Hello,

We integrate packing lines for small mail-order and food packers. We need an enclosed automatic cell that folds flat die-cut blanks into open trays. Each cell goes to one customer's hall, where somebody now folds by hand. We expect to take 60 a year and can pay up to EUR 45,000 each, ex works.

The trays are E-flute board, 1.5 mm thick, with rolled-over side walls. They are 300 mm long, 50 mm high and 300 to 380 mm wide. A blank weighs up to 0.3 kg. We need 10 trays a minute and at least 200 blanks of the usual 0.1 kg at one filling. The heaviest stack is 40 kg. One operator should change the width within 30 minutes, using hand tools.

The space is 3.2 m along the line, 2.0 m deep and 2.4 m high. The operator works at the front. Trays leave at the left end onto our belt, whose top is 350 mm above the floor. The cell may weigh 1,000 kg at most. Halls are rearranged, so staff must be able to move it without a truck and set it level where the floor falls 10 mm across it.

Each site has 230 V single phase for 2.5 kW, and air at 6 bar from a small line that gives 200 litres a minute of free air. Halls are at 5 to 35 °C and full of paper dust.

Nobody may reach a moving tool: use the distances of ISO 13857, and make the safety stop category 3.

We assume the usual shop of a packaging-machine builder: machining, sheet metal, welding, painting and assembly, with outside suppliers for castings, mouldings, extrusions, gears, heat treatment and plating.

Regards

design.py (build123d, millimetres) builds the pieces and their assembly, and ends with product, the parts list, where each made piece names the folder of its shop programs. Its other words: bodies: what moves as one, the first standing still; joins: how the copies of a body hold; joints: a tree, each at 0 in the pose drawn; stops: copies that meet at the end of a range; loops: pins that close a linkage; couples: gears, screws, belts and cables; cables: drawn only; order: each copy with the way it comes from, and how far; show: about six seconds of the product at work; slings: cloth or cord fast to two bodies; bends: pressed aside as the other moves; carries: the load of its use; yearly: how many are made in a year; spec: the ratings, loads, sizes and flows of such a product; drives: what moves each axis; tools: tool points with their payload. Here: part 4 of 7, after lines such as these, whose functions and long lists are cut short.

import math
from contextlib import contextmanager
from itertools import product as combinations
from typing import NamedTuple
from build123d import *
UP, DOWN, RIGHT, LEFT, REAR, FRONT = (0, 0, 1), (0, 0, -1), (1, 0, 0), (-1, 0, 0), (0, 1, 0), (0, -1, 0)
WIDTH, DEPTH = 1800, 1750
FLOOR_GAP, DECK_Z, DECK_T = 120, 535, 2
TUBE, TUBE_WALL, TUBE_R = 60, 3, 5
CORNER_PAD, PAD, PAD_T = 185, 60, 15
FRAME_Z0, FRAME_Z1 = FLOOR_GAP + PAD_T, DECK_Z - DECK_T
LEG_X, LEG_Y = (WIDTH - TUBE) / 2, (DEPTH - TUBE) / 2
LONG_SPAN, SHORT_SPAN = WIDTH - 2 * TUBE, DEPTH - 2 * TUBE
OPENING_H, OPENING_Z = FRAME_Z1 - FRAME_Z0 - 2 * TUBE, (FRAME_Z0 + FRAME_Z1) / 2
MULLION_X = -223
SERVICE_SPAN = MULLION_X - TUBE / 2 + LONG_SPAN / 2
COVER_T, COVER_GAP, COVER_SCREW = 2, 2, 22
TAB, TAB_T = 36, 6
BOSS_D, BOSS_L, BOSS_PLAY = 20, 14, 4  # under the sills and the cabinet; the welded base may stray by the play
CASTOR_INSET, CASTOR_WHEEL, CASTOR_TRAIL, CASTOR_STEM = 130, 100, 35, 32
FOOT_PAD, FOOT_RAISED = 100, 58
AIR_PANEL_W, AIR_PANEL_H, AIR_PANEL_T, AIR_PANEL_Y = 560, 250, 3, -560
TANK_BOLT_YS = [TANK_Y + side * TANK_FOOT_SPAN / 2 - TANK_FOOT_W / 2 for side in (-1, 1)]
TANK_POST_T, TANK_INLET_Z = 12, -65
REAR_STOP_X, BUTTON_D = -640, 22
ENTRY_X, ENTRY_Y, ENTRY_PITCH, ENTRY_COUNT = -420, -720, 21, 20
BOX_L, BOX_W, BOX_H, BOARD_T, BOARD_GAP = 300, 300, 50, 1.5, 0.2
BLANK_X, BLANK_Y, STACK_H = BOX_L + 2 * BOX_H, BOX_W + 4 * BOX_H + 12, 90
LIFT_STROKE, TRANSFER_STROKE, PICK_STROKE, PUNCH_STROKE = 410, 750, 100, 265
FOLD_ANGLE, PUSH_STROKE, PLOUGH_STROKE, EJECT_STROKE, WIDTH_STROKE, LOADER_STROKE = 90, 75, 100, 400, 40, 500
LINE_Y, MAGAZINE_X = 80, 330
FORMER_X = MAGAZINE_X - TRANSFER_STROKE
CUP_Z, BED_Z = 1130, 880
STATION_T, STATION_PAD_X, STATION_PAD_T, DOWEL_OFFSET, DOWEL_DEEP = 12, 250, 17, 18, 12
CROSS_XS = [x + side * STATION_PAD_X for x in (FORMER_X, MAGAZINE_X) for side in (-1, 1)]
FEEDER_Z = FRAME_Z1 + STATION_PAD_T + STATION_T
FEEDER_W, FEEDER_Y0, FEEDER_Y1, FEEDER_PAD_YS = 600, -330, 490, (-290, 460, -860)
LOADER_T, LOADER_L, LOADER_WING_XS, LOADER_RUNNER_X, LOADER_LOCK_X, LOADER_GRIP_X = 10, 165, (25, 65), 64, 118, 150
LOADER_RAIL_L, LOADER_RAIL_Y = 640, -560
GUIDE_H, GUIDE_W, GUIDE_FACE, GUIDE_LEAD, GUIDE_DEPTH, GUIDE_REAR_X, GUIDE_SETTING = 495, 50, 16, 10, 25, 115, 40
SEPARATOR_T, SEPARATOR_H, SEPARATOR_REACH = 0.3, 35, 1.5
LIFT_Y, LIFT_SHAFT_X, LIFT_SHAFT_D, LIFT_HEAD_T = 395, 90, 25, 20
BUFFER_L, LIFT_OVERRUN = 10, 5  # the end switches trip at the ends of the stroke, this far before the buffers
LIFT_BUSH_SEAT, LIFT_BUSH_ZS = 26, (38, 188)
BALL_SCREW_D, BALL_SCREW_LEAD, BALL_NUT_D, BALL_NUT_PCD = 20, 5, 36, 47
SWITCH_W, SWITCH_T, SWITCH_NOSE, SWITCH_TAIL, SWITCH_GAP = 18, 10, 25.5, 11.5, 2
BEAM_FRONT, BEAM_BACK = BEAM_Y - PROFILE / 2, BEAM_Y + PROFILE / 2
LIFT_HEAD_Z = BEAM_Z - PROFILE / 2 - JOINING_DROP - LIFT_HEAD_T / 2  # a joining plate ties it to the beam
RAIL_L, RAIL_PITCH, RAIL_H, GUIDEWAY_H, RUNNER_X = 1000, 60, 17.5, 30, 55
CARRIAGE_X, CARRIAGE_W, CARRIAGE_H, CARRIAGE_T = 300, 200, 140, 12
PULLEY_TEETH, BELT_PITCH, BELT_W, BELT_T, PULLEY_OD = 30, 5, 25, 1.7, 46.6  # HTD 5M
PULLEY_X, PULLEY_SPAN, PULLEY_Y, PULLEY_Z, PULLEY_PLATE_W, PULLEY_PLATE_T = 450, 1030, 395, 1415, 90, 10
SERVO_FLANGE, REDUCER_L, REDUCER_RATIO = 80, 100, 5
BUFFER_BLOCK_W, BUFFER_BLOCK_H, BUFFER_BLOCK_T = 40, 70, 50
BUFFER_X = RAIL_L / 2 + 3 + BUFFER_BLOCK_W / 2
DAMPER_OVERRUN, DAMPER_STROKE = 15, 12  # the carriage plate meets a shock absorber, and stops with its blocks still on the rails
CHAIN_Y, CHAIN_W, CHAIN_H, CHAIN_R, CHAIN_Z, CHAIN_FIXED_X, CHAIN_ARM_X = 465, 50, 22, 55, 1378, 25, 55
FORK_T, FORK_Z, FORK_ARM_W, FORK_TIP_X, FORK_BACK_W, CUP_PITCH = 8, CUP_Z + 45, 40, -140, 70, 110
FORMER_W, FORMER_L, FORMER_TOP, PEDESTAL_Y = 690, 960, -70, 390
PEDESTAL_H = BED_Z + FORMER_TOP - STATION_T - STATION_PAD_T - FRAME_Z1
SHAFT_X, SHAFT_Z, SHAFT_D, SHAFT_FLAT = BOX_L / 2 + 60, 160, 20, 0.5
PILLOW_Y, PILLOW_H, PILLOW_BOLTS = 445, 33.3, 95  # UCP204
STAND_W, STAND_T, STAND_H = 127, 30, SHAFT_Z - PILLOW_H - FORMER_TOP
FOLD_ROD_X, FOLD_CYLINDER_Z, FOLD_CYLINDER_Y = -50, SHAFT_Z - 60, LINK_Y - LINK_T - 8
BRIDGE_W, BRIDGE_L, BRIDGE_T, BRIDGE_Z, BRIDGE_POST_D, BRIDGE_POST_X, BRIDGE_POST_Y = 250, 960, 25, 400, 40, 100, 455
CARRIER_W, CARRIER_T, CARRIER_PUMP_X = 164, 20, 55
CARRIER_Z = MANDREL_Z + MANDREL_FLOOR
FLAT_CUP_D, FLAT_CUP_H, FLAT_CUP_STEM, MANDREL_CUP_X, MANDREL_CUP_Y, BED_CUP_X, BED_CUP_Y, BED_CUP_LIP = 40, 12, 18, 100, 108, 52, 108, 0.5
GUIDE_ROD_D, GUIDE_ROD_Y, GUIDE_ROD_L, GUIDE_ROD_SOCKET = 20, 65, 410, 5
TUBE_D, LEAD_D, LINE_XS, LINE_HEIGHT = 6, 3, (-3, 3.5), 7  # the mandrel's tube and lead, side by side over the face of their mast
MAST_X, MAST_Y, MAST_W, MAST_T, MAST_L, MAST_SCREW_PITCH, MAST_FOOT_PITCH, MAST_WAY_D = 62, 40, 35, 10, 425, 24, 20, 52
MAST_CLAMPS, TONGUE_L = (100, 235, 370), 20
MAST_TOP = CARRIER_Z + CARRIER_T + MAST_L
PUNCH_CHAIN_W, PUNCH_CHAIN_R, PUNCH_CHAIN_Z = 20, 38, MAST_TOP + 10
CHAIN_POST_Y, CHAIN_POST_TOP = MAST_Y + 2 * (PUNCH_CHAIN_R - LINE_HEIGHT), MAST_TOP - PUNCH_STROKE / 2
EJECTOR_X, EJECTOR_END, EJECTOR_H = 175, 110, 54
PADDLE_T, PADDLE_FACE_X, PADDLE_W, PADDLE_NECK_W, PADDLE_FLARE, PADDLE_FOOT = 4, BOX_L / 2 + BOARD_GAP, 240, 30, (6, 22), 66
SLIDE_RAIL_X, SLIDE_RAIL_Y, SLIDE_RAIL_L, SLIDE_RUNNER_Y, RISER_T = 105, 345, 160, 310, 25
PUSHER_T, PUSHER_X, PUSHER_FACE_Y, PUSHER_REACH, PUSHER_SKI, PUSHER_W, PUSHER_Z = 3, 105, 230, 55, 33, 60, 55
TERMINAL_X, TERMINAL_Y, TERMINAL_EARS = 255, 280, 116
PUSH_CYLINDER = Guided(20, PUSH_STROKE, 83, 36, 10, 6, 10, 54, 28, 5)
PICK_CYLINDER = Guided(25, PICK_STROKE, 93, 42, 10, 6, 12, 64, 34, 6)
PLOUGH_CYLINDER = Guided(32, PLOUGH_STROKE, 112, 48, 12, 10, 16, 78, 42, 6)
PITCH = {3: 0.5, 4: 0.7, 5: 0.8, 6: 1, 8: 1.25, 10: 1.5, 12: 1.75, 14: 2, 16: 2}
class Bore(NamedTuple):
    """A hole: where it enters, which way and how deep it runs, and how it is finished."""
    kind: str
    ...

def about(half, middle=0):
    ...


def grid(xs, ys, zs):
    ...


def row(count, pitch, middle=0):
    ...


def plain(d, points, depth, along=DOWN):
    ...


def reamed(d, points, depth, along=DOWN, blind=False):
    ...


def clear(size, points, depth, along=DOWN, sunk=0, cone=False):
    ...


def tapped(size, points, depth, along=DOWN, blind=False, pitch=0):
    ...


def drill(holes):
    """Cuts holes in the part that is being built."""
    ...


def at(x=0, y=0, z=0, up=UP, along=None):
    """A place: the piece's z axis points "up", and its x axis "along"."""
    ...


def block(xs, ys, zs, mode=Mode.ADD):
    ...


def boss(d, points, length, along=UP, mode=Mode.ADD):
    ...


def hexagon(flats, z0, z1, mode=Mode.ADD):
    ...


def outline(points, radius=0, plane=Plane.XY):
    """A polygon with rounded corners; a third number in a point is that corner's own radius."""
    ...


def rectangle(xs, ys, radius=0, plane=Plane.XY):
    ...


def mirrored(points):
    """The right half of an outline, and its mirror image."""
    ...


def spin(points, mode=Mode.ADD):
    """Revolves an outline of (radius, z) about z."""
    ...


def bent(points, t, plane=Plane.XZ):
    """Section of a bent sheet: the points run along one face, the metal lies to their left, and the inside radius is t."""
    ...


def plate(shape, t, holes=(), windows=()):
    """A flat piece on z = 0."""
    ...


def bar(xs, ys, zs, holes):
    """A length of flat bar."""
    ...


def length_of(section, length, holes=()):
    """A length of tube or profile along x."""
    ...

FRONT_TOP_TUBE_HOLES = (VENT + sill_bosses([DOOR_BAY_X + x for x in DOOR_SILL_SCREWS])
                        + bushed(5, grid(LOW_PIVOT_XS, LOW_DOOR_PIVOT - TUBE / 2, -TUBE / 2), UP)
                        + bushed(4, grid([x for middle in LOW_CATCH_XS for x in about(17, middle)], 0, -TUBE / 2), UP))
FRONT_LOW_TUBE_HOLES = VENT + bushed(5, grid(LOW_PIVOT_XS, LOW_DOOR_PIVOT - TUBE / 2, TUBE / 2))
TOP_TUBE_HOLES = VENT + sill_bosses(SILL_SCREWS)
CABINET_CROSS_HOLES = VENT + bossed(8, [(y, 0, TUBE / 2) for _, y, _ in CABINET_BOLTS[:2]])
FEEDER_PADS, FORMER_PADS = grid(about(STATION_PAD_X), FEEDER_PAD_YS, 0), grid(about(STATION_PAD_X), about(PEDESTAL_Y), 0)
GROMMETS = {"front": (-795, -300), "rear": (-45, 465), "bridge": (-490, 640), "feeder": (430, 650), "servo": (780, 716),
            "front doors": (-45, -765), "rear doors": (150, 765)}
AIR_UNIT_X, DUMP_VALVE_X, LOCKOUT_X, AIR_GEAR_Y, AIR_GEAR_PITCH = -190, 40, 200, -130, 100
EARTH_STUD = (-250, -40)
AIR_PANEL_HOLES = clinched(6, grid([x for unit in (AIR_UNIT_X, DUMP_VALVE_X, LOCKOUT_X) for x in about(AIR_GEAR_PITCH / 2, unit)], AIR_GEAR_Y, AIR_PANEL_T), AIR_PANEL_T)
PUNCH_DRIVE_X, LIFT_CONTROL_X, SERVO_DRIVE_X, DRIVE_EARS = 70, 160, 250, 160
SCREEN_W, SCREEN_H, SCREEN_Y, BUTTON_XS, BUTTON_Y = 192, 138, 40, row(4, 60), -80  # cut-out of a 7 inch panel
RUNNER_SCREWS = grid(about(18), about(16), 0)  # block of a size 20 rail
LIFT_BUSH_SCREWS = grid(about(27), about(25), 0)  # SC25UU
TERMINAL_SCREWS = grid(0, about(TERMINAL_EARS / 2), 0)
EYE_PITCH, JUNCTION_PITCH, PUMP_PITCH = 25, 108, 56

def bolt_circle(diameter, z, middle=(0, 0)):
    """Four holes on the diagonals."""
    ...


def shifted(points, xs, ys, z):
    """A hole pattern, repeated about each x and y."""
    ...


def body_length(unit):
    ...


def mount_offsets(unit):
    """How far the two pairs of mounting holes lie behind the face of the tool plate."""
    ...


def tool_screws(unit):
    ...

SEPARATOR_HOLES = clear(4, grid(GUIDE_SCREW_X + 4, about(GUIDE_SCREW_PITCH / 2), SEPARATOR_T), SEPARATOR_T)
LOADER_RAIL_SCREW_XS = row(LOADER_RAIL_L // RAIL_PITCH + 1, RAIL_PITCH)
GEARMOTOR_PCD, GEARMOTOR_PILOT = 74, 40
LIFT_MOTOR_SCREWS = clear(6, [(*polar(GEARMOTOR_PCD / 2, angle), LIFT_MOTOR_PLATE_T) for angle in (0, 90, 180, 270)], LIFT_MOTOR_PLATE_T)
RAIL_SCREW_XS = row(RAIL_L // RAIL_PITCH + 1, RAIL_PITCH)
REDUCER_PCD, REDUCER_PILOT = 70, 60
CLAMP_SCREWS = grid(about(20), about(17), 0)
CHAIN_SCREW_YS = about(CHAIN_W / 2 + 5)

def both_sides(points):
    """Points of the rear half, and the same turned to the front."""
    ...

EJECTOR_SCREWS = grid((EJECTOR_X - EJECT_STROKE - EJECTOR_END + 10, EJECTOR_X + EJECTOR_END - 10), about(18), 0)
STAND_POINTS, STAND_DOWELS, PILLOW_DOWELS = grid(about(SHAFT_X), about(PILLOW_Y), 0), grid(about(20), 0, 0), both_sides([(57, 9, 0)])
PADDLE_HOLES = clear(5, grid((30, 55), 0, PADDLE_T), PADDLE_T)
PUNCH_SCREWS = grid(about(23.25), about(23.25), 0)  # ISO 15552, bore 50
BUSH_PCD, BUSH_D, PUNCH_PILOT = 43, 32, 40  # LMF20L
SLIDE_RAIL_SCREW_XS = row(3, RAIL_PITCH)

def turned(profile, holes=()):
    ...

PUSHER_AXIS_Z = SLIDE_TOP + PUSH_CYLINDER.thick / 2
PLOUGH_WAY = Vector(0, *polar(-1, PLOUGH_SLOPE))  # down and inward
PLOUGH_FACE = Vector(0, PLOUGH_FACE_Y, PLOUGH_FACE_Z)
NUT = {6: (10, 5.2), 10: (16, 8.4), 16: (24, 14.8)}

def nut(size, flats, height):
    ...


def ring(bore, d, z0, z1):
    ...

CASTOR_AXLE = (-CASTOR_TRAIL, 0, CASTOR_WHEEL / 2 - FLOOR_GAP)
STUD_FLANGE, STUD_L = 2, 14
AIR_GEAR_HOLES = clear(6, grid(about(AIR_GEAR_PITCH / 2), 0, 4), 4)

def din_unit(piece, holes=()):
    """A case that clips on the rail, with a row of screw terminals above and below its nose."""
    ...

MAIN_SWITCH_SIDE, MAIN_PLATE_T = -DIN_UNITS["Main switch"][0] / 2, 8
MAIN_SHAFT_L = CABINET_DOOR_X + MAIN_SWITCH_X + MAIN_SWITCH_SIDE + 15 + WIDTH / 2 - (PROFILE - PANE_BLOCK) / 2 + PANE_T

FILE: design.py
def make_main_switch_handle():
    with BuildPart() as part:
        boss(52, [(0, 0, MAIN_PLATE_T + 0.2)], 8)
        extrude(rectangle(about(6), about(25), 5, Plane.XY.offset(MAIN_PLATE_T + 8)), 18)
        boss(14, [(0, 0, MAIN_PLATE_T + 1)], MAIN_PLATE_T + 1 + BUTTON_THREAD, DOWN)
        block(about(3), about(3), (-MAIN_SHAFT_L, 0))
    return part.part


def make_circuit_breaker():
    return din_unit("Circuit breaker")


def make_power_supply():
    return din_unit("Power supply")


def make_circuit_protector():
    return din_unit("Circuit protector")


def make_plc():
    return din_unit("PLC")


def make_input_module():
    return din_unit("Input module")


def make_safety_relay():
    return din_unit("Safety relay")


def make_contactor():
    return din_unit("Contactor")


def make_mains_terminals():
    return din_unit("Mains terminals")


def make_terminal_strip():
    return din_unit("Terminal strip")


DRIVE_HOLES = clear(4, grid(0, about(DRIVE_EARS / 2), 3), 3)


def drive_case(width, depth):
    """A finned case on two ears."""
    with BuildPart() as part:
        block(about(width / 2), about(DRIVE_EARS / 2 + 7), (0, 3))
        block(about(width / 2), about(DRIVE_EARS / 2 - 8), (3, depth))
        with Locations(*grid(-width / 2, 0, row(8, 10, depth / 2))):
            Box(20, DRIVE_EARS - 16, 6, mode=Mode.SUBTRACT)
        block((0, 14), about(50), (depth, depth + 10))
        drill(DRIVE_HOLES)
    return part.part


def make_servo_drive():
    return drive_case(55, 160)


def make_lift_controller():
    return drive_case(60, 110)


def make_touch_screen():
    with BuildPart() as part:
        extrude(rectangle(about(SCREEN_W / 2 + 5), about(SCREEN_H / 2 + 5), 4), 6)
        block(about(77), about(44), (5, 6), Mode.SUBTRACT)
        block(about(SCREEN_W / 2 - 0.5), about(SCREEN_H / 2 - 0.5), (-30, 0))
    return part.part


BUTTON_THREAD = 14
CONTACT_BLOCK_HOLES = [Bore("tap", BUTTON_D, (0, 0, 0), DOWN, BUTTON_THREAD, pitch=1)]


def make_push_button():
    with BuildPart() as part:
        spin([(0, -BUTTON_THREAD), (BUTTON_D / 2, -BUTTON_THREAD), (BUTTON_D / 2, 0), (14.5, 0), (14.5, 10), (12, 10), (12, 9), (0, 9)])
    return part.part


def make_stop_button():
    with BuildPart() as part:
        spin([(0, -BUTTON_THREAD), (BUTTON_D / 2, -BUTTON_THREAD), (BUTTON_D / 2, 0), (14.5, 0), (14.5, 18), (20, 20), (20, 32, 6), (0, 34)])
    return part.part


def make_contact_block():
    with BuildPart() as part:
        boss(30, [(0, 0, 0)], 18, DOWN)
        block(about(15), about(18), (-48, -18))
        drill(CONTACT_BLOCK_HOLES)
    return part.part


# ================================================================ bought for the axes
def male(d, pitch, start, end):
    return [{"male": True, "d": d, "pitch": pitch, "from": list(start), "to": list(end)}]


def female(holes):
    return [{"male": False, "d": h.d, "pitch": h.pitch, "from": list(h.at), "to": list(Vector(h.at) + Vector(h.along) * h.depth)} for h in holes if h.kind == "tap"]


LIFT_BUSH_HOLES = tapped(8, LIFT_BUSH_SCREWS, 18, UP)


def make_lift_bush():
    with BuildPart() as part:
        extrude(outline(mirrored([(38, 0), (38, 42), (24, 42), (16, 51.5)]), plane=Plane.XZ), 33.5, both=True)
        drill(LIFT_BUSH_HOLES + plain(LIFT_SHAFT_D + 0.06, [(0, -33.5, LIFT_BUSH_SEAT)], 67, REAR))
    return part.part


BALL_SCREW_Z = FEEDER_Z + 5
BALL_SCREW_L = LIFT_HEAD_Z + LIFT_HEAD_T - 9 - BALL_SCREW_Z
BALL_NUT_HOLES = clear(6, bolt_circle(BALL_NUT_PCD, -10), 10, UP)
SUPPORT_HOLES = clear(5, bolt_circle(50, -15), 15, UP)
SUPPORT_NUT_HOLES = [Bore("tap", 15, (0, 0, -28), UP, 12, pitch=1)]


def make_ball_screw():
    r, seat = BALL_SCREW_D / 2, 15.01 / 2  # k5
    return turned([(6, -71), (6, -45), (7.5, -45), (7.5, 0), (r, 0), (r, BALL_SCREW_L), (seat, BALL_SCREW_L), (seat, BALL_SCREW_L + 13)])


def make_ball_nut():
    with BuildPart() as part:
        boss(58, [(0, 0, 0)], 10, DOWN)
        Box(60, 44, 30, mode=Mode.INTERSECT)
        boss(BALL_NUT_D - 0.02, [(0, 0, 0)], 41)
        Hole(BALL_SCREW_D / 2 + 0.04)
        drill(BALL_NUT_HOLES)
    return part.part


def make_screw_support():
    with BuildPart() as part:
        extrude(rectangle(about(26), about(26), 6), -15)
        boss(39.98, [(0, 0, 0)], 15)
        Hole(14)
        drill(SUPPORT_HOLES)
    return part.part


def make_screw_support_rings():
    return ring(15, 27.9, -28, 17)


def make_lift_coupling():
    return turned([(16, 0), (16, 15), (15, 15), (15, 25), (16, 25), (16, 40)], plain(15, [(0, 0, 0)], 19.5, UP) + plain(12, [(0, 0, 40)], 19.5))


GEARMOTOR_HOLES = tapped(6, [(*h.at[:2], 0) for h in LIFT_MOTOR_SCREWS], 14)
GEARMOTOR_SHAFT = 34


def make_lift_gearmotor():
    with BuildPart() as part:
        extrude(rectangle(about(45), about(45), 6), -65)
        spin([(0, -250), (36, -250, 5), (36, -205), (44, -205, 4), (44, -65), (0, -65)])  # brake and motor
        block(about(22), (40, 72), (-150, -95))  # terminal box
        boss(GEARMOTOR_PILOT - 0.02, [(0, 0, 0)], 4)
        drill(GEARMOTOR_HOLES + plain(15.1, [(0, 0, 4)], 55))
    return part.part


def make_lift_gearmotor_shaft():
    return turned([(7.5, -50), (7.5, GEARMOTOR_SHAFT)])


SWITCH_HOLES = clear(6, [(0, 0, SWITCH_T)], SWITCH_T)
EYE_T = 11
EYE_HOLES = clear(3, grid(0, about(EYE_PITCH / 2), EYE_T), EYE_T)
JUNCTION_HOLES = clear(4, grid(about(JUNCTION_PITCH / 2), 0, 8), 8)
JUNCTION_PORT_XS, JUNCTION_H = row(6, 15), 28


def make_proximity_switch():
    """Senses at the end face of its nose, and switches when half of that is covered."""
    return bar((-SWITCH_TAIL, SWITCH_NOSE), about(SWITCH_W / 2), (0, SWITCH_T), SWITCH_HOLES)


def make_photo_eye():
    return bar((-8, 12), about(16), (0, EYE_T), EYE_HOLES + plain(6, grid(-8, about(5), EYE_T / 2), 1, RIGHT))


def make_junction_box():
    with BuildPart() as part:
        block(about(60), about(15), (0, 8))
        block(about(47), about(15), (8, 20))
        boss(10, grid(JUNCTION_PORT_XS, 0, 20), JUNCTION_H - 20)
        drill(JUNCTION_HOLES)
    return part.part


def make_separator():
    """A leaf of spring steel that leans in over the stack: the top blank flicks past its tip, and one that clings is held back."""
    with BuildPart() as part:
        extrude(bent([(-SEPARATOR_REACH, SEPARATOR_H), (GUIDE_LEAD, 0), (GUIDE_DEPTH, 0)], SEPARATOR_T), 18, both=True)
        drill(SEPARATOR_HOLES)
    return part.part


def make_loader_grip():
    return turned([(4, -LOADER_T), (4, 0), (8, 0), (11, 15), (11, 76), (7, 80)])


def make_blank_stack():
    """Die-cut blanks: end walls with their ears, and side walls with their roll-over panels."""
    x, y, ear = BLANK_X / 2, BLANK_Y / 2, BOX_W / 2 + BOX_H - 5
    return plate(outline(mirrored([(BOX_L / 2, -y), (BOX_L / 2, -ear), (x, -ear), (x, ear), (BOX_L / 2, ear), (BOX_L / 2, y)])), STACK_H)


def rail_section(play=0):
    return outline(mirrored([(10 + play, 0), (10 + play, 6 + play), (7.3 + play, 8.5 + play), (7.3 + play, 11 - play), (10 + play, 13.5 - play), (10 + play, RAIL_H + play)]))


TRANSFER_RAIL_HOLES, SLIDE_RAIL_HOLES, LOADER_RAIL_HOLES = [
    clear(5, grid(xs, 0, RAIL_H), RAIL_H, sunk=8.5) for xs in (RAIL_SCREW_XS, SLIDE_RAIL_SCREW_XS, LOADER_RAIL_SCREW_XS)]
RUNNER_HOLES = tapped(5, shifted(RUNNER_SCREWS, 0, 0, GUIDEWAY_H), 7)


def make_transfer_rail():
    return length_of(rail_section(), RAIL_L, TRANSFER_RAIL_HOLES)


def make_slide_rail():
    return length_of(rail_section(), SLIDE_RAIL_L, SLIDE_RAIL_HOLES)


def make_loader_rail():
    return length_of(rail_section(), LOADER_RAIL_L, LOADER_RAIL_HOLES)


def make_transfer_block():
    with BuildPart() as part:
        block(about(25.25), about(22), (4.6, GUIDEWAY_H))
        block(about(38.75), about(21), (4.6, GUIDEWAY_H - 1))  # end caps with wipers
        extrude(Plane.YZ * rail_section(0.04), 40, both=True, mode=Mode.SUBTRACT)
        drill(RUNNER_HOLES)
    return part.part


def make_slide_block():
    return make_transfer_block()


def make_loader_block():
    return make_transfer_block()


def make_rubber_buffer():
    return turned([(3, -12), (3, 0), (7.5, 0), (7.5, BUFFER_L - 3), (5, BUFFER_L)])


SERVO_PCD, SERVO_PILOT, SERVO_SHAFT, SERVO_L = 90, 70, 19, 180
OUTPUT_D, OUTPUT_L, KEY_W = 20, 48, 6
REDUCER_HOLES = tapped(6, bolt_circle(REDUCER_PCD, 0), 14) + tapped(5, bolt_circle(SERVO_PCD, -REDUCER_L), 14, UP)
SERVO_HOLES = clear(5, bolt_circle(SERVO_PCD, -10), 10, UP)


def make_reducer_case():
    square = rectangle(about(SERVO_FLANGE / 2), about(SERVO_FLANGE / 2), 5)
    with BuildPart() as part:
        boss(SERVO_FLANGE - 1, [(0, 0, 0)], REDUCER_L - 30, DOWN)
        extrude(Pos(Z=-REDUCER_L) * square, 30)
        boss(REDUCER_PILOT - 0.02, [(0, 0, 0)], 3)
        drill(REDUCER_HOLES + plain(OUTPUT_D + 0.1, [(0, 0, 3)], 13) + plain(36.2, [(0, 0, -10)], REDUCER_L - 10) + plain(SERVO_PILOT, [(0, 0, -REDUCER_L)], 3.5, UP))
    return part.part


def make_reducer_output():
    with BuildPart() as part:
        spin([(0, -54), (18, -54), (18, -10.1), (OUTPUT_D / 2, -10.1), (OUTPUT_D / 2, OUTPUT_L), (0, OUTPUT_L)])
        block((7, OUTPUT_D / 2 + 2.5), about(KEY_W / 2), (13, OUTPUT_L - 3))
        boss(14.2, [(0, 0, -54)], 26, mode=Mode.SUBTRACT)
    return part.part


def make_reducer_input():
    return turned([(18, 4 - REDUCER_L), (18, -54.2), (7, -54.2), (7, -30)], plain(SERVO_SHAFT, [(0, 0, 4 - REDUCER_L)], 33, UP))


def make_servo_motor():
    with BuildPart() as part:
        extrude(rectangle(about(SERVO_FLANGE / 2), about(SERVO_FLANGE / 2), 5), -10)
        extrude(rectangle(about(SERVO_FLANGE / 2), about(SERVO_FLANGE / 2), 39, Plane.XY.offset(-10)), 40 - SERVO_L)  # windings and brake
        boss(62, [(0, 0, 30 - SERVO_L)], 30, DOWN)  # encoder
        block(about(12), (-52, -30), (-100, -75))  # power socket
        block(about(10), (-45, -25), about(9, 14 - SERVO_L))  # encoder socket
        boss(SERVO_PILOT - 0.02, [(0, 0, 0)], 3)
        drill(SERVO_HOLES + plain(SERVO_SHAFT + 0.1, [(0, 0, 3)], 18) + plain(41, [(0, 0, -15)], 86))
    return part.part


def make_servo_rotor():
    return turned([(20, -100), (20, -15.1), (SERVO_SHAFT / 2, -15.1), (SERVO_SHAFT / 2, 35)])


PULLEY_HUB = 9
PULLEY_HOLES = tapped(5, [(0, 19, PULLEY_HUB / 2)], 10.5, FRONT)


def toothed_wheel(z):
    """Flanged HTD 5M wheel whose belt runs about z."""
    half = BELT_W / 2 + 1
    with BuildSketch(Plane.XY.offset(z)) as teeth:
        Circle(PULLEY_OD / 2)
        with PolarLocations(PULLEY_OD / 2 - 0.6, PULLEY_TEETH, 180 / PULLEY_TEETH):
            Circle(1.55, mode=Mode.SUBTRACT)
    extrude(teeth.sketch, half, both=True)
    boss(PULLEY_OD + 4, [(0, 0, z - half - 1.5), (0, 0, z + half)], 1.5)


def make_drive_pulley():
    with BuildPart() as part:
        toothed_wheel(PULLEY_HUB + BELT_W / 2 + 2.5)
        boss(38, [(0, 0, 0)], PULLEY_HUB)
        Hole(OUTPUT_D / 2)
        block((0, OUTPUT_D / 2 + 2.8), about(KEY_W / 2), (0, 50), Mode.SUBTRACT)
        drill(PULLEY_HOLES)
    return part.part


def make_idler_pulley():
    with BuildPart() as part:
        toothed_wheel(BEAM_BACK - PULLEY_Y)
        Hole(6.05)
    return part.part


IDLER_THREAD = 24


def make_idler_axle():
    return turned([(5, -IDLER_THREAD), (5, 0), (10, 0), (10, 9.9), (6, 9.9), (6, 40.1), (10, 40.1), (10, 44)])


def make_timing_belt():  # drawn without its teeth
    with BuildPart() as part:
        with BuildSketch():
            with Locations((-PULLEY_SPAN / 2, 0)):
                SlotCenterToCenter(PULLEY_SPAN, PULLEY_OD + 2 * BELT_T)
                SlotCenterToCenter(PULLEY_SPAN, PULLEY_OD, mode=Mode.SUBTRACT)
        extrude(amount=BELT_W / 2, both=True)
    return part.part


BELT_CLAMP_HOLES = clear(5, shifted(CLAMP_SCREWS, 0, 0, 10), 10)


def make_belt_clamp():
    with BuildPart() as part:
        block(about(27), about(22.5), (0, 10))
        block(about(27), about(BELT_W / 2 + 0.2), (0, BELT_T), Mode.SUBTRACT)
        drill(BELT_CLAMP_HOLES)
    return part.part


CHAIN_BEND_X, CHAIN_MOVING_X = -20, CARRIAGE_X + CHAIN_ARM_X + 20
CHAIN_ENDS = ((CHAIN_FIXED_X, 0), (CHAIN_MOVING_X, 2 * CHAIN_R))
CHAIN_HOLES = [h for x, z in CHAIN_ENDS for h in clear(4, grid(x - 10, CHAIN_SCREW_YS, z + 3), 3)]


def make_drag_chain():
    with BuildPart() as part:
        for wall, mode in ((0, Mode.ADD), (3, Mode.SUBTRACT)):
            low, high = wall, CHAIN_H - wall
            with BuildSketch(Plane.XZ):
                with BuildLine():
                    outer = ThreePointArc((CHAIN_BEND_X, low), (CHAIN_BEND_X - CHAIN_R - CHAIN_H / 2 + wall, CHAIN_R + CHAIN_H / 2), (CHAIN_BEND_X, 2 * CHAIN_R + high))
                    inner = ThreePointArc((CHAIN_BEND_X, high), (CHAIN_BEND_X - CHAIN_R + CHAIN_H / 2 - wall, CHAIN_R + CHAIN_H / 2), (CHAIN_BEND_X, 2 * CHAIN_R + low))
                    Polyline(outer @ 0, (CHAIN_FIXED_X, low), (CHAIN_FIXED_X, high), inner @ 0)
                    Polyline(outer @ 1, (CHAIN_MOVING_X, 2 * CHAIN_R + high), (CHAIN_MOVING_X, 2 * CHAIN_R + low), inner @ 1)
                make_face()
            extrude(amount=CHAIN_W / 2 - wall, both=True, mode=mode)
        with Locations(*grid(row(12, 30, (CHAIN_BEND_X + CHAIN_MOVING_X) / 2 - 10), 0, 2 * CHAIN_R + CHAIN_H / 2)):  # between the cross bars
            Box(16, CHAIN_W - 6, CHAIN_H + 2, mode=Mode.SUBTRACT)
        for x, z in CHAIN_ENDS:
            block((x - 20, x), about(CHAIN_W / 2 + 10), (z, z + 3))
        drill(CHAIN_HOLES)
    return part.part


def guided_mount(unit):
    return clear(unit.screw, grid(about(unit.hole_pitch / 2), -unit.thick / 2, [-z for z in mount_offsets(unit)]), unit.thick, REAR)


def guided_taps(unit):
    return tapped(unit.screw, tool_screws(unit), unit.plate)


def guided_tail(unit):
    return -unit.plate - unit.gap - body_length(unit)


THROTTLE_L, THROTTLE_X, HOLDING_VALVE_W, HOLDING_VALVE_H = 14, 12, 38, 16
HOLDING_VALVE_BOLTS = clear(4, both_sides([(THROTTLE_X, 13, -HOLDING_VALVE_H)]), HOLDING_VALVE_H, UP, sunk=4.5)


def holding_taps(unit):
    return tapped(4, [(*h.at[:2], guided_tail(unit)) for h in HOLDING_VALVE_BOLTS], 11, UP)


def make_holding_valve():
    with BuildPart() as part:
        block(about(25), about(HOLDING_VALVE_W / 2), (-HOLDING_VALVE_H, 0))
        drill(HOLDING_VALVE_BOLTS + plain(10.1, grid(about(THROTTLE_X), 0, 0), THROTTLE_L + 0.5))
    return part.part


def guided_body(unit, holes=()):
    """The tool plate's face lies on z = 0 and moves toward +z; the body lies on its +y face."""
    nose, tail = -unit.plate - unit.gap, guided_tail(unit)
    with BuildPart() as part:
        extrude(rectangle(about(unit.width / 2), about(unit.thick / 2), 3, Plane.XY.offset(nose)), tail - nose)
        boss(10, grid(about(THROTTLE_X), 0, tail), THROTTLE_L, DOWN)
        block(about(2.5), (-unit.thick / 2, 3 - unit.thick / 2), (tail + 8, nose - 8), Mode.SUBTRACT)  # groove of the reed switches
        drill(guided_mount(unit) + plain(unit.rod + 0.1, grid(row(3, unit.guide_pitch / 2), 0, nose), body_length(unit) - 2) + list(holes))
    return part.part


def guided_rods(unit):
    with BuildPart() as part:
        extrude(rectangle(about(unit.width / 2 - 1), about(unit.thick / 2 - 3), 3), -unit.plate)
        boss(unit.rod, grid(row(3, unit.guide_pitch / 2), 0, -unit.plate), unit.gap + body_length(unit) - 3, DOWN)
        drill(guided_taps(unit))
    return part.part


def make_pick_cylinder():
    return guided_body(PICK_CYLINDER, holding_taps(PICK_CYLINDER))


def make_pick_rods():
    return guided_rods(PICK_CYLINDER)


def make_push_cylinder():
    return guided_body(PUSH_CYLINDER)


def make_push_rods():
    return guided_rods(PUSH_CYLINDER)


def make_plough_cylinder():
    return guided_body(PLOUGH_CYLINDER, holding_taps(PLOUGH_CYLINDER))


def make_plough_rods():
    return guided_rods(PLOUGH_CYLINDER)


CUP_H, STEM_TOP = 18, 30
STEM_FOOT = CUP_Z + CUP_H - FORK_Z
STEM_HOLES = tapped(5, [(0, 0, STEM_FOOT)], 6, UP)
PUMP_H, PUMP_PORT_YS = 20, row(5, 9)
PUMP_HOLES = clear(4, grid(0, about(PUMP_PITCH / 2), 6), 6)


def make_cup_stem():
    return turned([(6, STEM_FOOT), (6, STEM_FOOT + 8), (4, STEM_FOOT + 8), (4, -5), (8, -5), (8, 0), (5, 0), (5, 20), (4, 20), (4, STEM_TOP)], STEM_HOLES)


def make_suction_cup():
    with BuildPart() as part:
        spin([(1, 5), (2.5, 5), (2.5, 0), (5, 0), (5, -5), (10, -9), (6, -13), (10, -CUP_H), (8.5, -CUP_H), (4.5, -13), (8, -9), (1, -5)])
    return part.part


def make_flat_cup():
    """Its shoulder lies on z = 0, with the lip below and the threaded stem above."""
    r = FLAT_CUP_D / 2
    with BuildPart() as part:
        spin([(1.5, FLAT_CUP_STEM), (4, FLAT_CUP_STEM), (4, 14), (5, 14), (5, 0), (9, 0), (9, -6), (r, 1 - FLAT_CUP_H), (r, -FLAT_CUP_H), (r - 2, -FLAT_CUP_H), (8, -9), (1.5, -9)])
    return part.part


def make_vacuum_pump():
    with BuildPart() as part:
        block(about(9), about(PUMP_PITCH / 2 + 6), (0, 6))
        block(about(9), about(PUMP_PITCH / 2 - 5), (6, PUMP_H))
        boss(8, grid(0, PUMP_PORT_YS, PUMP_H), 6)
        drill(PUMP_HOLES)
    return part.part


TERMINAL_HOLES = clear(5, shifted(TERMINAL_SCREWS, 0, 0, 8), 8)
VALVE_YS, VALVE_PORT_XS, VALVE_INPUT_X, TERMINAL_H, TERMINAL_END = row(4, 22), (-20, -6), 18, 55, 48


def make_valve_terminal():
    """Four valves with their ports and sensor sockets on top; air and the multicore enter at -y."""
    with BuildPart() as part:
        block(about(30), about(TERMINAL_EARS / 2 + 7), (0, 8))
        block(about(30), about(TERMINAL_END), (8, 25))
        for y in VALVE_YS:
            block(about(29), about(9.5, y), (25, TERMINAL_H - 10))
        boss(10, grid([*VALVE_PORT_XS, VALVE_INPUT_X], VALVE_YS, TERMINAL_H - 10), 10)
        boss(15, grid(about(18), -TERMINAL_END, 17), 12, FRONT)
        drill(TERMINAL_HOLES)
    return part.part


EJECTOR_X0, EJECTOR_X1, EJECTOR_BODY_H = EJECTOR_X - EJECT_STROKE - EJECTOR_END, EJECTOR_X + EJECTOR_END, 40
EJECTOR_HOLES = clear(5, shifted(EJECTOR_SCREWS, 0, 0, EJECTOR_BODY_H), EJECTOR_BODY_H)
EJECTOR_CARRIAGE_HOLES = tapped(5, [(PADDLE_FACE_X - EJECTOR_X + h.at[0], 0, EJECTOR_H) for h in PADDLE_HOLES], 12)


def make_eject_cylinder():
    with BuildPart() as part:
        block((EJECTOR_X0, EJECTOR_X1), about(26), (0, EJECTOR_BODY_H))
        boss(25, [(EJECTOR_X0 + 50, 0, 20)], EJECTOR_X1 - EJECTOR_X0 - 100, RIGHT, Mode.SUBTRACT)
        block((EJECTOR_X0 + 50, EJECTOR_X1 - 50), about(4), (20, EJECTOR_BODY_H), Mode.SUBTRACT)
        boss(10, grid(EJECTOR_X1, about(THROTTLE_X), 25), THROTTLE_L, RIGHT)
        drill(EJECTOR_HOLES)
    return part.part


def make_eject_carriage():
    with BuildPart() as part:
        block(about(55), about(25), (EJECTOR_BODY_H + 0.1, EJECTOR_H))
        block(about(40), about(3.95), (20, EJECTOR_BODY_H + 1))
        boss(24.9, [(-55, 0, 20)], 110, RIGHT)
        drill(EJECTOR_CARRIAGE_HOLES)
    return part.part


PILLOW_HOLES = clear(10, grid(about(PILLOW_BOLTS / 2), 0, 14), 14) + reamed(5.02, shifted(PILLOW_DOWELS, 0, 0, 14), 14)  # dowelled once the irons are set
INSERT_HOLES = tapped(6, [(0, -14, PILLOW_H + 14)], 6)


def make_pillow_block():
    with BuildPart() as part:
        extrude(rectangle(about(STAND_W / 2), about(19), 12), 14)
        extrude(outline(mirrored([(37, 14), (29, PILLOW_H + 10)]), plane=Plane.XZ), 10, both=True)
        boss(64, [(0, -10, PILLOW_H)], 20, REAR)
        drill(PILLOW_HOLES + plain(28.2, [(0, -19, PILLOW_H)], 38, REAR))
    return part.part


def make_pillow_insert():
    with BuildPart() as part:
        boss(28, [(0, -18.3, PILLOW_H)], 31, REAR)
        drill(plain(SHAFT_D, [(0, -18.3, PILLOW_H)], 31, REAR) + INSERT_HOLES)
    return part.part


FOLD_REACH, FOLD_BARREL, FOLD_PORT_XS = SHAFT_X - FOLD_ROD_X, 170, (28, 156)
ROD_END_HOLES = [Bore("tap", 10, (-43, 0, 0), RIGHT, 21, pitch=1.25)]


def make_fold_cylinder():
    """Pivots about z at the origin; the rod leaves along +x."""
    with BuildPart() as part:
        boss(35, [(14, 0, 0)], FOLD_BARREL - 14, RIGHT)
        boss(24, [(FOLD_BARREL, 0, 0)], 14, RIGHT)
        extrude(outline([(-11, -11, 10), (14, -11), (14, 11), (-11, 11, 10)]), 7.5, both=True)
        boss(10, grid(FOLD_PORT_XS, 15, 0), THROTTLE_L, REAR)
        drill(plain(10.02, [(0, 0, 7.5)], 15) + plain(32, [(60, 0, 0)], 80, RIGHT) + plain(12.1, [(140, 0, 0)], 44, RIGHT))
    return part.part


def make_fold_rod():
    with BuildPart() as part:
        boss(31.9, [(62, 0, 0)], 18, RIGHT)
        boss(12, [(80, 0, 0)], FOLD_REACH - 46 - 80, RIGHT)
        boss(10, [(FOLD_REACH - 46, 0, 0)], 22, RIGHT)
    return part.part


def make_rod_end():
    with BuildPart() as part:
        Cylinder(14, 10.5)
        Cylinder(7, 14)
        boss(14, [(-43, 0, 0)], 31, RIGHT)
        Hole(5.01)
        drill(ROD_END_HOLES)
    return part.part


PUNCH_BODY, PUNCH_L, PUNCH_ROD_END, PUNCH_TRAVEL, PUNCH_LEAD, PUNCH_MOTOR_X = 65, 440, -69, 275, 10, -95
PUNCH_SOCKET_ZS = (PUNCH_L - 88, PUNCH_L - SERVO_L + 14)  # power and brake, encoder
PUNCH_HOLES = tapped(8, PUNCH_SCREWS, 18, UP)
ROD_ENGAGED, JAM_NUT_H = 20, 8  # of the rod's 32 of thread; the jam nut stays 4 clear of the shoulder
JOINT_TOP = BRIDGE_Z + BRIDGE_T + PUNCH_ROD_END + ROD_ENGAGED - CARRIER_Z - CARRIER_T
FLOATING_JOINT_HOLES = tapped(16, [(0, 0, JOINT_TOP)], 26, pitch=1.5)


def make_punch_cylinder():
    """An electric cylinder: the servo motor hangs beside its tube, under the belt case."""
    half, motor = PUNCH_BODY / 2, SERVO_FLANGE / 2
    with BuildPart() as part:
        extrude(rectangle(about(half - 1.5), about(half - 1.5), 12), PUNCH_L)
        extrude(rectangle(about(half), about(half), 5), 34)
        extrude(rectangle((PUNCH_MOTOR_X - motor - 3, half + 8), about(motor + 3), 15, Plane.XY.offset(PUNCH_L)), 50)
        extrude(rectangle(about(motor, PUNCH_MOTOR_X), about(motor), 12, Plane.XY.offset(PUNCH_L)), -SERVO_L)
        for z in PUNCH_SOCKET_ZS:
            block((PUNCH_MOTOR_X - motor - 12, PUNCH_MOTOR_X), about(11), about(11, z))
        boss(PUNCH_PILOT - 0.02, [(0, 0, 0)], 20, DOWN)
        drill(PUNCH_HOLES + plain(25.1, [(0, 0, -20)], 55, UP) + plain(50, [(0, 0, 35)], PUNCH_TRAVEL + 60, UP))
    return part.part


def spanner_flats(across, z0, z1):
    for side in (-1, 1):
        block(about(across), (side * across / 2, side * across), (z0, z1), Mode.SUBTRACT)


def make_punch_rod():
    nut = 40 + PUNCH_STROKE
    with BuildPart() as part:
        spin([(0, PUNCH_ROD_END), (8, PUNCH_ROD_END), (8, -37), (12.5, -37), (12.5, nut), (24.95, nut), (24.95, nut + 60), (0, nut + 60)])
        spanner_flats(22, -37, -27)
    return part.part


def make_floating_joint():
    with BuildPart() as part:
        spin([(0, 1 - CARRIER_T), (8, 1 - CARRIER_T), (8, 0), (19, 0), (19, 42), (12, 46), (12, JOINT_TOP), (0, JOINT_TOP)])
        drill(FLOATING_JOINT_HOLES)
        spanner_flats(36, 26, 46)
        spanner_flats(22, JOINT_TOP - 14, JOINT_TOP)
    return part.part


def make_jam_nut():
    return nut(16, NUT[16][0], JAM_NUT_H)


LINE_CLAMP_HOLES = clear(4, grid(0, about(MAST_SCREW_PITCH / 2), 2 * LINE_HEIGHT), 2 * LINE_HEIGHT, sunk=4.5)
PUNCH_CHAIN_ENDS = ((MAST_Y, MAST_TOP, -1), (CHAIN_POST_Y, CHAIN_POST_TOP, 1))  # the face that each tongue lies on, its top, and the way that it looks
PUNCH_CHAIN_HOLES = [h for y, z, way in PUNCH_CHAIN_ENDS for h in clear(4, grid(about(MAST_SCREW_PITCH / 2), y + 3 * way, z - TONGUE_L / 2), 3, (0, -way, 0))]

def make_line_clamp():
    with BuildPart() as part:
        block(about(7), about(MAST_W / 2), (0, 2 * LINE_HEIGHT))
        drill(LINE_CLAMP_HOLES + [h for d, y in zip((TUBE_D, LEAD_D), LINE_XS) for h in plain(d, [(-7, -y, LINE_HEIGHT)], 14, RIGHT)])
    return part.part


def make_punch_chain():
    """Stands on the mast and on its post; the bend comes down by half the punch's stroke."""
    middle = (MAST_Y + CHAIN_POST_Y) / 2
    with BuildPart() as part:
        for wall, mode in ((0, Mode.ADD), (2, Mode.SUBTRACT)):
            with BuildSketch(Plane.YZ):
                with BuildLine():
                    radii = about(LINE_HEIGHT - wall, PUNCH_CHAIN_R)
                    inner, outer = [ThreePointArc((middle - r, PUNCH_CHAIN_Z), (middle, PUNCH_CHAIN_Z + r), (middle + r, PUNCH_CHAIN_Z)) for r in radii]
                    for end, (_, z, way) in enumerate(PUNCH_CHAIN_ENDS):
                        Polyline(inner @ end, *[(middle + way * r, z) for r in radii], outer @ end)
                make_face()
            extrude(amount=PUNCH_CHAIN_W / 2 - wall, both=True, mode=mode)
        for y, z, way in PUNCH_CHAIN_ENDS:
            block(about(MAST_W / 2), (y, y + 3 * way), (z - TONGUE_L, z))
        drill(PUNCH_CHAIN_HOLES)
    return part.part


GUIDE_BUSH_HOLES = clear(5, bolt_circle(BUSH_PCD, 8), 8)
DAMPER_NOSE = BUFFER_X + BUFFER_BLOCK_W / 2 - TRANSFER_STROKE / 2 - CARRIAGE_W / 2 - DAMPER_OVERRUN


def make_guide_bush():
    with BuildPart() as part:
        boss(54, [(0, 0, 0)], 8)
        boss(BUSH_D - 0.02, [(0, 0, 0)], 72, DOWN)
        Hole(GUIDE_ROD_D / 2 + 0.03)
        drill(GUIDE_BUSH_HOLES)
    return part.part


def make_shock_absorber():  # drawn in one with its plunger and lock nut
    with BuildPart() as part:
        spin([(0, -DAMPER_NOSE), (5.5, -DAMPER_NOSE), (5.5, 4 - DAMPER_NOSE), (2, 4 - DAMPER_NOSE), (2, DAMPER_STROKE - DAMPER_NOSE), (7, DAMPER_STROKE - DAMPER_NOSE), (7, 40), (0, 40)])
        hexagon(19, 0, 6)
    return part.part


HANDWHEEL_HOLES = tapped(5, [(0, 14, 8)], 9, FRONT)


def make_handwheel():
    with BuildPart() as part:
        spin([(6, 0), (14, 0), (14, 20), (40, 22), (41, 18, 2), (50, 18, 4), (50, 31, 4), (41, 31, 2), (40, 27), (14, 25), (6, 25)])
        boss(14, [(0, -38, 25)], 45)
        drill(HANDWHEEL_HOLES)
    return part.part


def make_lock_screw():
    return turned([(2.4, 0), (3, 0.6), (3, 24), (5, 24), (5, 28), (10, 28), (10, 34)])


# ================================================================ where each copy goes, in the order of assembly
# Every screw and set screw of the feeder and the former goes in with medium thread locker.
PLACES, BODIES, JOINS, JOINTS, STOPS, DRIVES, COUPLES, BENDS, ORDER = {}, {"frame": []}, [], [], [], [], [], [], []
bench = {"place": Location(), "body": "frame", "steps": ORDER}


def point(x, y, z):
    return [round(v, 3) for v in (bench["place"] * Pos(x, y, z)).position]


def direction(way):
    return [round(v, 6) for v in Vector(*tuple(way)).transform(Matrix(bench["place"].wrapped.Transformation()), is_direction=True)]


@contextmanager
def within(place=Location(), body=None):
    """Works in the coordinates of a piece or a station, and on one body."""
    before = dict(bench)
    bench.update(place=bench["place"] * place, body=body or bench["body"])
    yield
    bench.update(before)


@contextmanager
def group(name, way, travel):
    """Builds a group aside, and then brings it in."""
    outer, steps = bench["steps"], []
    bench["steps"] = steps
    yield
    bench["steps"] = outer
    outer += [{"group": name, "steps": steps}, {"put": ["@" + name], "from": direction(way), "travel": travel}]


def copy(piece, place=Location(), body=None):
    PLACES.setdefault(piece, []).append(bench["place"] * place)
    name = f"{piece}-{len(PLACES[piece])}"
    BODIES.setdefault(body or bench["body"], []).append(name)
    return name


def step(names, way=UP, travel=100, **words):
    bench["steps"].append({"put": names, **({"from": direction(way), "travel": travel} if bench["steps"] and "in_place" not in words else {}), **words})
    return names


def put(piece, place=Location(), way=UP, travel=100, body=None, join=None, to=()):
    """Brings in one copy, and joins it to those named."""
    name, = step([copy(piece, place, body)], way, travel)
    JOINS.extend([name, other, join] for other in ([to] if isinstance(to, str) else to))
    return name


def by_path(*moves):
    """The last step comes in by several straight moves, listed from its place outward."""
    bench["steps"][-1] = {"put": bench["steps"][-1]["put"], "path": [[round(v * Vector(move).length, 3) for v in direction(move)] for move in moves]}


def put_all(piece, places, way=UP, travel=100):
    return step([copy(piece, place) for place in places], way, travel)


def fasten(screw, holes, place=Location(), travel=0):
    """A screw into each of these holes that is drilled for its size."""
    size, length = map(int, screw.rpartition("M")[2].split("x"))
    holes = [h for h in holes if h.kind == "clear" and h.size == size]
    with within(place):
        for along in dict.fromkeys(h.along for h in holes):
            back = -Vector(along)
            put_all(screw, [at(*(Vector(h.at) - back * h.sunk), back) for h in holes if h.along == along], back, travel or length + 30)


def bolt_on(piece, place, screw, holes, way=UP, travel=100):
    name = put(piece, place, way, travel)
    fasten(screw, holes, place)
    return name


def quarter_turn(piece, place, lug, out):
    """Sets a hammer head into its slot and turns it; lug and out are in the piece's coordinates."""
    with within(place):
        return step([copy(piece)], out, 40, turn={"at": point(*lug), "axis": direction(out), "angle": 90})[0]


def slot_nuts(holes, place, slot):
    """A slot nut behind each hole of a piece; slot is the way that the slot runs, in the piece's coordinates."""
    for h in holes:
        quarter_turn("Slot nut", place * at(*(Vector(h.at) + Vector(h.along) * h.depth), -Vector(h.along), slot), (0, 0, 0), UP)


def clinch_nuts(holes, place, sheet):
    for h in holes:
        with within(place * at(*(Vector(h.at) + Vector(h.along) * h.depth), h.along)):
            put(f"Clinch nut M{h.size}", travel=20, join="press", to=sheet)


def earth_lug(place):
    """A ring terminal on the earth stud that stands there."""
    with within(place):
        put("Ring terminal", Pos(Z=STUD_FLANGE), travel=30)
        put("Nyloc nut M6", Pos(Z=STUD_FLANGE + 1), travel=30)


def set_screw(size, length, tip, out):
    put(f"Set screw M{size}x{length}", at(*(Vector(*tip) + Vector(*out) * length), out, None if abs(out[2]) > 0.9 else UP), out, length + 20)


def joint(name, kind, on, moves, where, axis, span=None, **words):
    JOINTS.append({"name": name, "type": kind, "on": on, "moves": moves, "at": point(*where), "axis": direction(axis), **({"range": list(span)} if span else {}), **words})


def drive(name, by, rated, peak, speed, brake=False):
    DRIVES.append({"joint": name, "by": list(by), "rated": rated, "peak": peak, "speed": speed, "brake": brake})


def stop(name, value, *between):
    STOPS.append({"joint": name, "at": value, "between": list(between)})


def air_force(bore, bar=6):
    return round(math.pi * bore ** 2 / 4 * bar / 10)


def drive_dowels(piece, points, way, into):
    """Each is driven home from outside, until half of it stands above or below its point."""
    for x, y, z in points:
        put(piece, Pos(x, y, z - DOWEL_DEEP), way, 45, join="press", to=into)


def fit_flat_cups(places, t):
    put_all("Flat cup", places, -places[0].z_axis.direction, 40)
    put_all("Cup nut", [place * Pos(Z=t) for place in places], places[0].z_axis.direction, 40)


def guided_axis(name, unit, kind, place, screw, speed, held=False):
    """A guided cylinder on its mounting face; its rods are the body of that name. held: its load would sink without air."""
    with within(place):
        parts = step([copy(f"{kind} cylinder"), copy(f"{kind} rods", body=name)], FRONT, 120)
        fasten(screw, guided_mount(unit))
        if held:
            bolt_on("Holding valve", Pos(Z=guided_tail(unit)), "Cap screw M4x20", HOLDING_VALVE_BOLTS, DOWN, 30)
        joint(name, "slide", bench["body"], name, (0, 0, 0), UP, (0, unit.stroke))
    drive(name, parts, air_force(unit.bore), air_force(unit.bore, 8), speed, brake=held)


CORNERS = ((-1, -1), (1, -1), (1, 1), (-1, 1))
WALLS = {"front": Location(), "right": Rot(Z=90), "rear": Rot(Z=180), "left": Rot(Z=270)}  # each turns the front to that side
FEEDER, FORMER = Pos(MAGAZINE_X, LINE_Y, 0), Pos(FORMER_X, LINE_Y, BED_Z)
COVERS = {  # wall, middle along it, span
    "Service cover": ("front", (SERVICE_SPAN - LONG_SPAN) / 2, SERVICE_SPAN), "Tank cover": ("right", 0, SHORT_SPAN),
    "Rear cover": ("rear", 0, LONG_SPAN), "Left cover": ("left", 0, SHORT_SPAN)}
AIR_PANEL = at(MAGAZINE_X, AIR_PANEL_Y, FRAME_Z1 - TUBE, FRONT)
FRAME_EARTH = AIR_PANEL * Pos(*EARTH_STUD, AIR_PANEL_T) * Rot(Z=180)
FITTED_TUBES = {"Front top tube": FRONT_TOP_TUBE_HOLES, "Front low tube": FRONT_LOW_TUBE_HOLES, "Rear top tube": TOP_TUBE_HOLES,
                "Side top tube": TOP_TUBE_HOLES, "Cabinet tube": CABINET_CROSS_HOLES}


def wall_face(wall, x, z, inset=0):
    """A place on a wall's outer face: x to the right and y up, as seen from outside."""
    return WALLS[wall] * at(x, inset - (DEPTH if wall in ("front", "rear") else WIDTH) / 2, z, FRONT)


def corner_tabs(width, height, z, welded_to, way):
    for k, (sx, sy) in enumerate(CORNERS):
        put("Cover tab", Pos(sx * width / 2, sy * height / 2, z) * Rot(Z=90 * k), way, 60, join="weld", to=welded_to(sy))


def weld_base():
    top_z, low_z = FRAME_Z1 - TUBE / 2, FRAME_Z0 + TUBE / 2
    legs = [copy("Leg", at(sx * LEG_X, sy * LEG_Y, OPENING_Z, (sy, 0, 0), UP)) for sx, sy in CORNERS]
    step(legs[:1])
    tubes = {}
    for k, (wall, top, low) in enumerate((("front", "Front top tube", "Front low tube"), ("right", "Side top tube", "Cross tube"),
                                          ("rear", "Rear top tube", "Rear low tube"), ("left", "Side top tube", "Cross tube"))):
        reach = LEG_Y if wall in ("front", "rear") else LEG_X
        with within(WALLS[wall]):
            tubes[wall] = {side: put(piece, Pos(0, -reach, z), FRONT, join="weld", to=[legs[k], legs[(k + 1) % 4]]) for side, piece, z in ((1, top, top_z), (-1, low, low_z))}
            step(legs[k + 1:k + 2], RIGHT) if k < 3 else None
    put("Mullion", at(MULLION_X, -LEG_Y, OPENING_Z, LEFT, UP), FRONT, join="weld", to=tubes["front"].values())
    cross = [put("Cabinet tube" if x < 0 else "Cross tube", at(x, 0, top_z, UP, REAR), join="weld", to=[tubes["front"][1], tubes["rear"][1]]) for x in CROSS_XS]
    for piece, holes in FITTED_TUBES.items():
        for (k, place), h in combinations(enumerate(PLACES[piece]), [h for h in holes if h.kind in ("bush", "boss")]):
            with within(place * at(*h.at, -Vector(h.along))):
                if h.kind == "bush":
                    put(f"Weld bush M{h.size}", travel=30, join="weld", to=f"{piece}-{k + 1}")  # dressed flush
                else:
                    put("Sill boss" if h.size == 6 else "Cabinet boss", Pos(Z=DECK_T - BOSS_L), travel=30, join="weld", to=f"{piece}-{k + 1}")
    lows = [tubes[wall][-1] for wall in WALLS]
    for k, (sx, sy) in enumerate(CORNERS):
        put("Corner pad", Pos(sx * WIDTH / 2, sy * DEPTH / 2, FLOOR_GAP) * Rot(Z=90 * k), DOWN, join="weld", to=[legs[k], lows[k - 1], lows[k]])
    for wall, x, span in COVERS.values():
        with within(wall_face(wall, x, OPENING_Z)):
            corner_tabs(span, OPENING_H, -COVER_T - TAB_T, tubes[wall].get, UP)
    for y in TANK_BOLT_YS:
        put("Tank post", at(WIDTH / 2 - COVER_T - TANK_POST_T, y, OPENING_Z, RIGHT, UP), RIGHT, join="weld", to=tubes["right"].values())
    put("Tank post", at(COVER_T + TANK_POST_T - WIDTH / 2, LINE_Y, OPENING_Z, LEFT, UP), LEFT, join="weld", to=tubes["left"].values())  # for the chute's stay
    put("Cable tray", Pos(ENTRY_X, 0, FRAME_Z0 + TUBE_R), DOWN, join="weld", to=[tubes["front"][-1], tubes["rear"][-1]])
    with group("air panel", DOWN, 400):
        panel = put("Air panel", AIR_PANEL, join="weld", to=cross[2:])
        clinch_nuts(AIR_PANEL_HOLES, AIR_PANEL, panel)
        put("Earth stud", FRAME_EARTH, FRONT, 30, join="weld", to=panel)
    put("Left deck", Pos(Z=FRAME_Z1), join="weld", to=[tubes["left"][1], *cross[:2]])  # stitch welds
    put("Right deck", Pos(Z=FRAME_Z1), join="weld", to=[tubes["right"][1], *cross[2:]])
    for station, points, pinned in ((MAGAZINE_X, FEEDER_PADS, FEEDER_PAD_YS[0]), (FORMER_X, FORMER_PADS, -PEDESTAL_Y)):
        for x, y, _ in points:
            under, z = cross[CROSS_XS.index(station + x)], 0
            with within(Pos(station + x, LINE_Y + y, FRAME_Z1)):
                if station == FORMER_X:
                    under, z = put("Pedestal", at(0, 0, PEDESTAL_H / 2, RIGHT, UP), join="weld", to=under), PEDESTAL_H
                pad = put("Station pad", Pos(Z=z), join="weld", to=under)
                if y == pinned:
                    drive_dowels("Dowel" if x < 0 else "Diamond pin", [(DOWEL_OFFSET, 0, z + STATION_PAD_T)], UP, pad)


CASTOR_YAW = 133


def fit_base():
    for k, (sx, sy) in enumerate(CORNERS):
        name, stem = f"castor {k + 1}", Pos(sx * (WIDTH / 2 - CASTOR_INSET), sy * (DEPTH / 2 - CASTOR_INSET), FLOOR_GAP)
        with within(stem * Rot(Z=CASTOR_YAW)):
            step([copy("Castor head"), copy("Castor fork", body=name), copy("Castor wheel", at(*CASTOR_AXLE, FRONT), name + " wheel")], DOWN)
            joint(name, "hinge", "frame", name, (0, 0, 0), UP)
            joint(name + " wheel", "hinge", name, name + " wheel", CASTOR_AXLE, REAR)
        put("Nut M16", stem * Pos(Z=PAD_T))
        by_path((0, 0, 150), (sx * 200, 0, 0))
        name, pad = f"foot {k + 1}", f"Corner pad-{k + 1}"
        with within(Pos(sx * LEG_X, sy * LEG_Y, 0), name):
            with group(name, DOWN, 120):
                put("Levelling foot", Pos(Z=FOOT_RAISED))
                lock = put("Nut M16", Pos(Z=FLOOR_GAP - NUT[16][1]), UP, 120)
            # the range ends on the floor; up to seven turns more level the machine and lift it off its castors
            joint(name, "screw", "frame", name, (0, 0, FLOOR_GAP), DOWN, (0, 360 * FOOT_RAISED / PITCH[16]), pitch=PITCH[16], holds_by=[lock, pad])
        stop(name, 0, lock, pad)
    for x, y in GROMMETS.values():
        put("Grommet", Pos(x, y, FRAME_Z1), join="snap", to="Left deck-1" if x < 0 else "Right deck-1")
    with within(AIR_PANEL * Pos(Z=AIR_PANEL_T)):
        bolt_on("Air service unit", Pos(AIR_UNIT_X, AIR_GEAR_Y), "Cap screw M6x12", AIR_GEAR_HOLES, UP, 400)
        bolt_on("Dump valve", Pos(DUMP_VALVE_X, AIR_GEAR_Y), "Cap screw M6x12", AIR_GEAR_HOLES, UP, 400)
        bolt_on("Lockout valve", Pos(LOCKOUT_X, AIR_GEAR_Y), "Cap screw M6x12", AIR_GEAR_HOLES, UP, 400)
    earth_lug(FRAME_EARTH)


PLOUGH_PLACE = at(*PLOUGH_FACE, PLOUGH_WAY, LEFT)
PUSHER_PLACES = [at(x, PUSHER_FACE_Y, PUSHER_AXIS_Z, FRONT, LEFT) for x in about(PUSHER_X)]
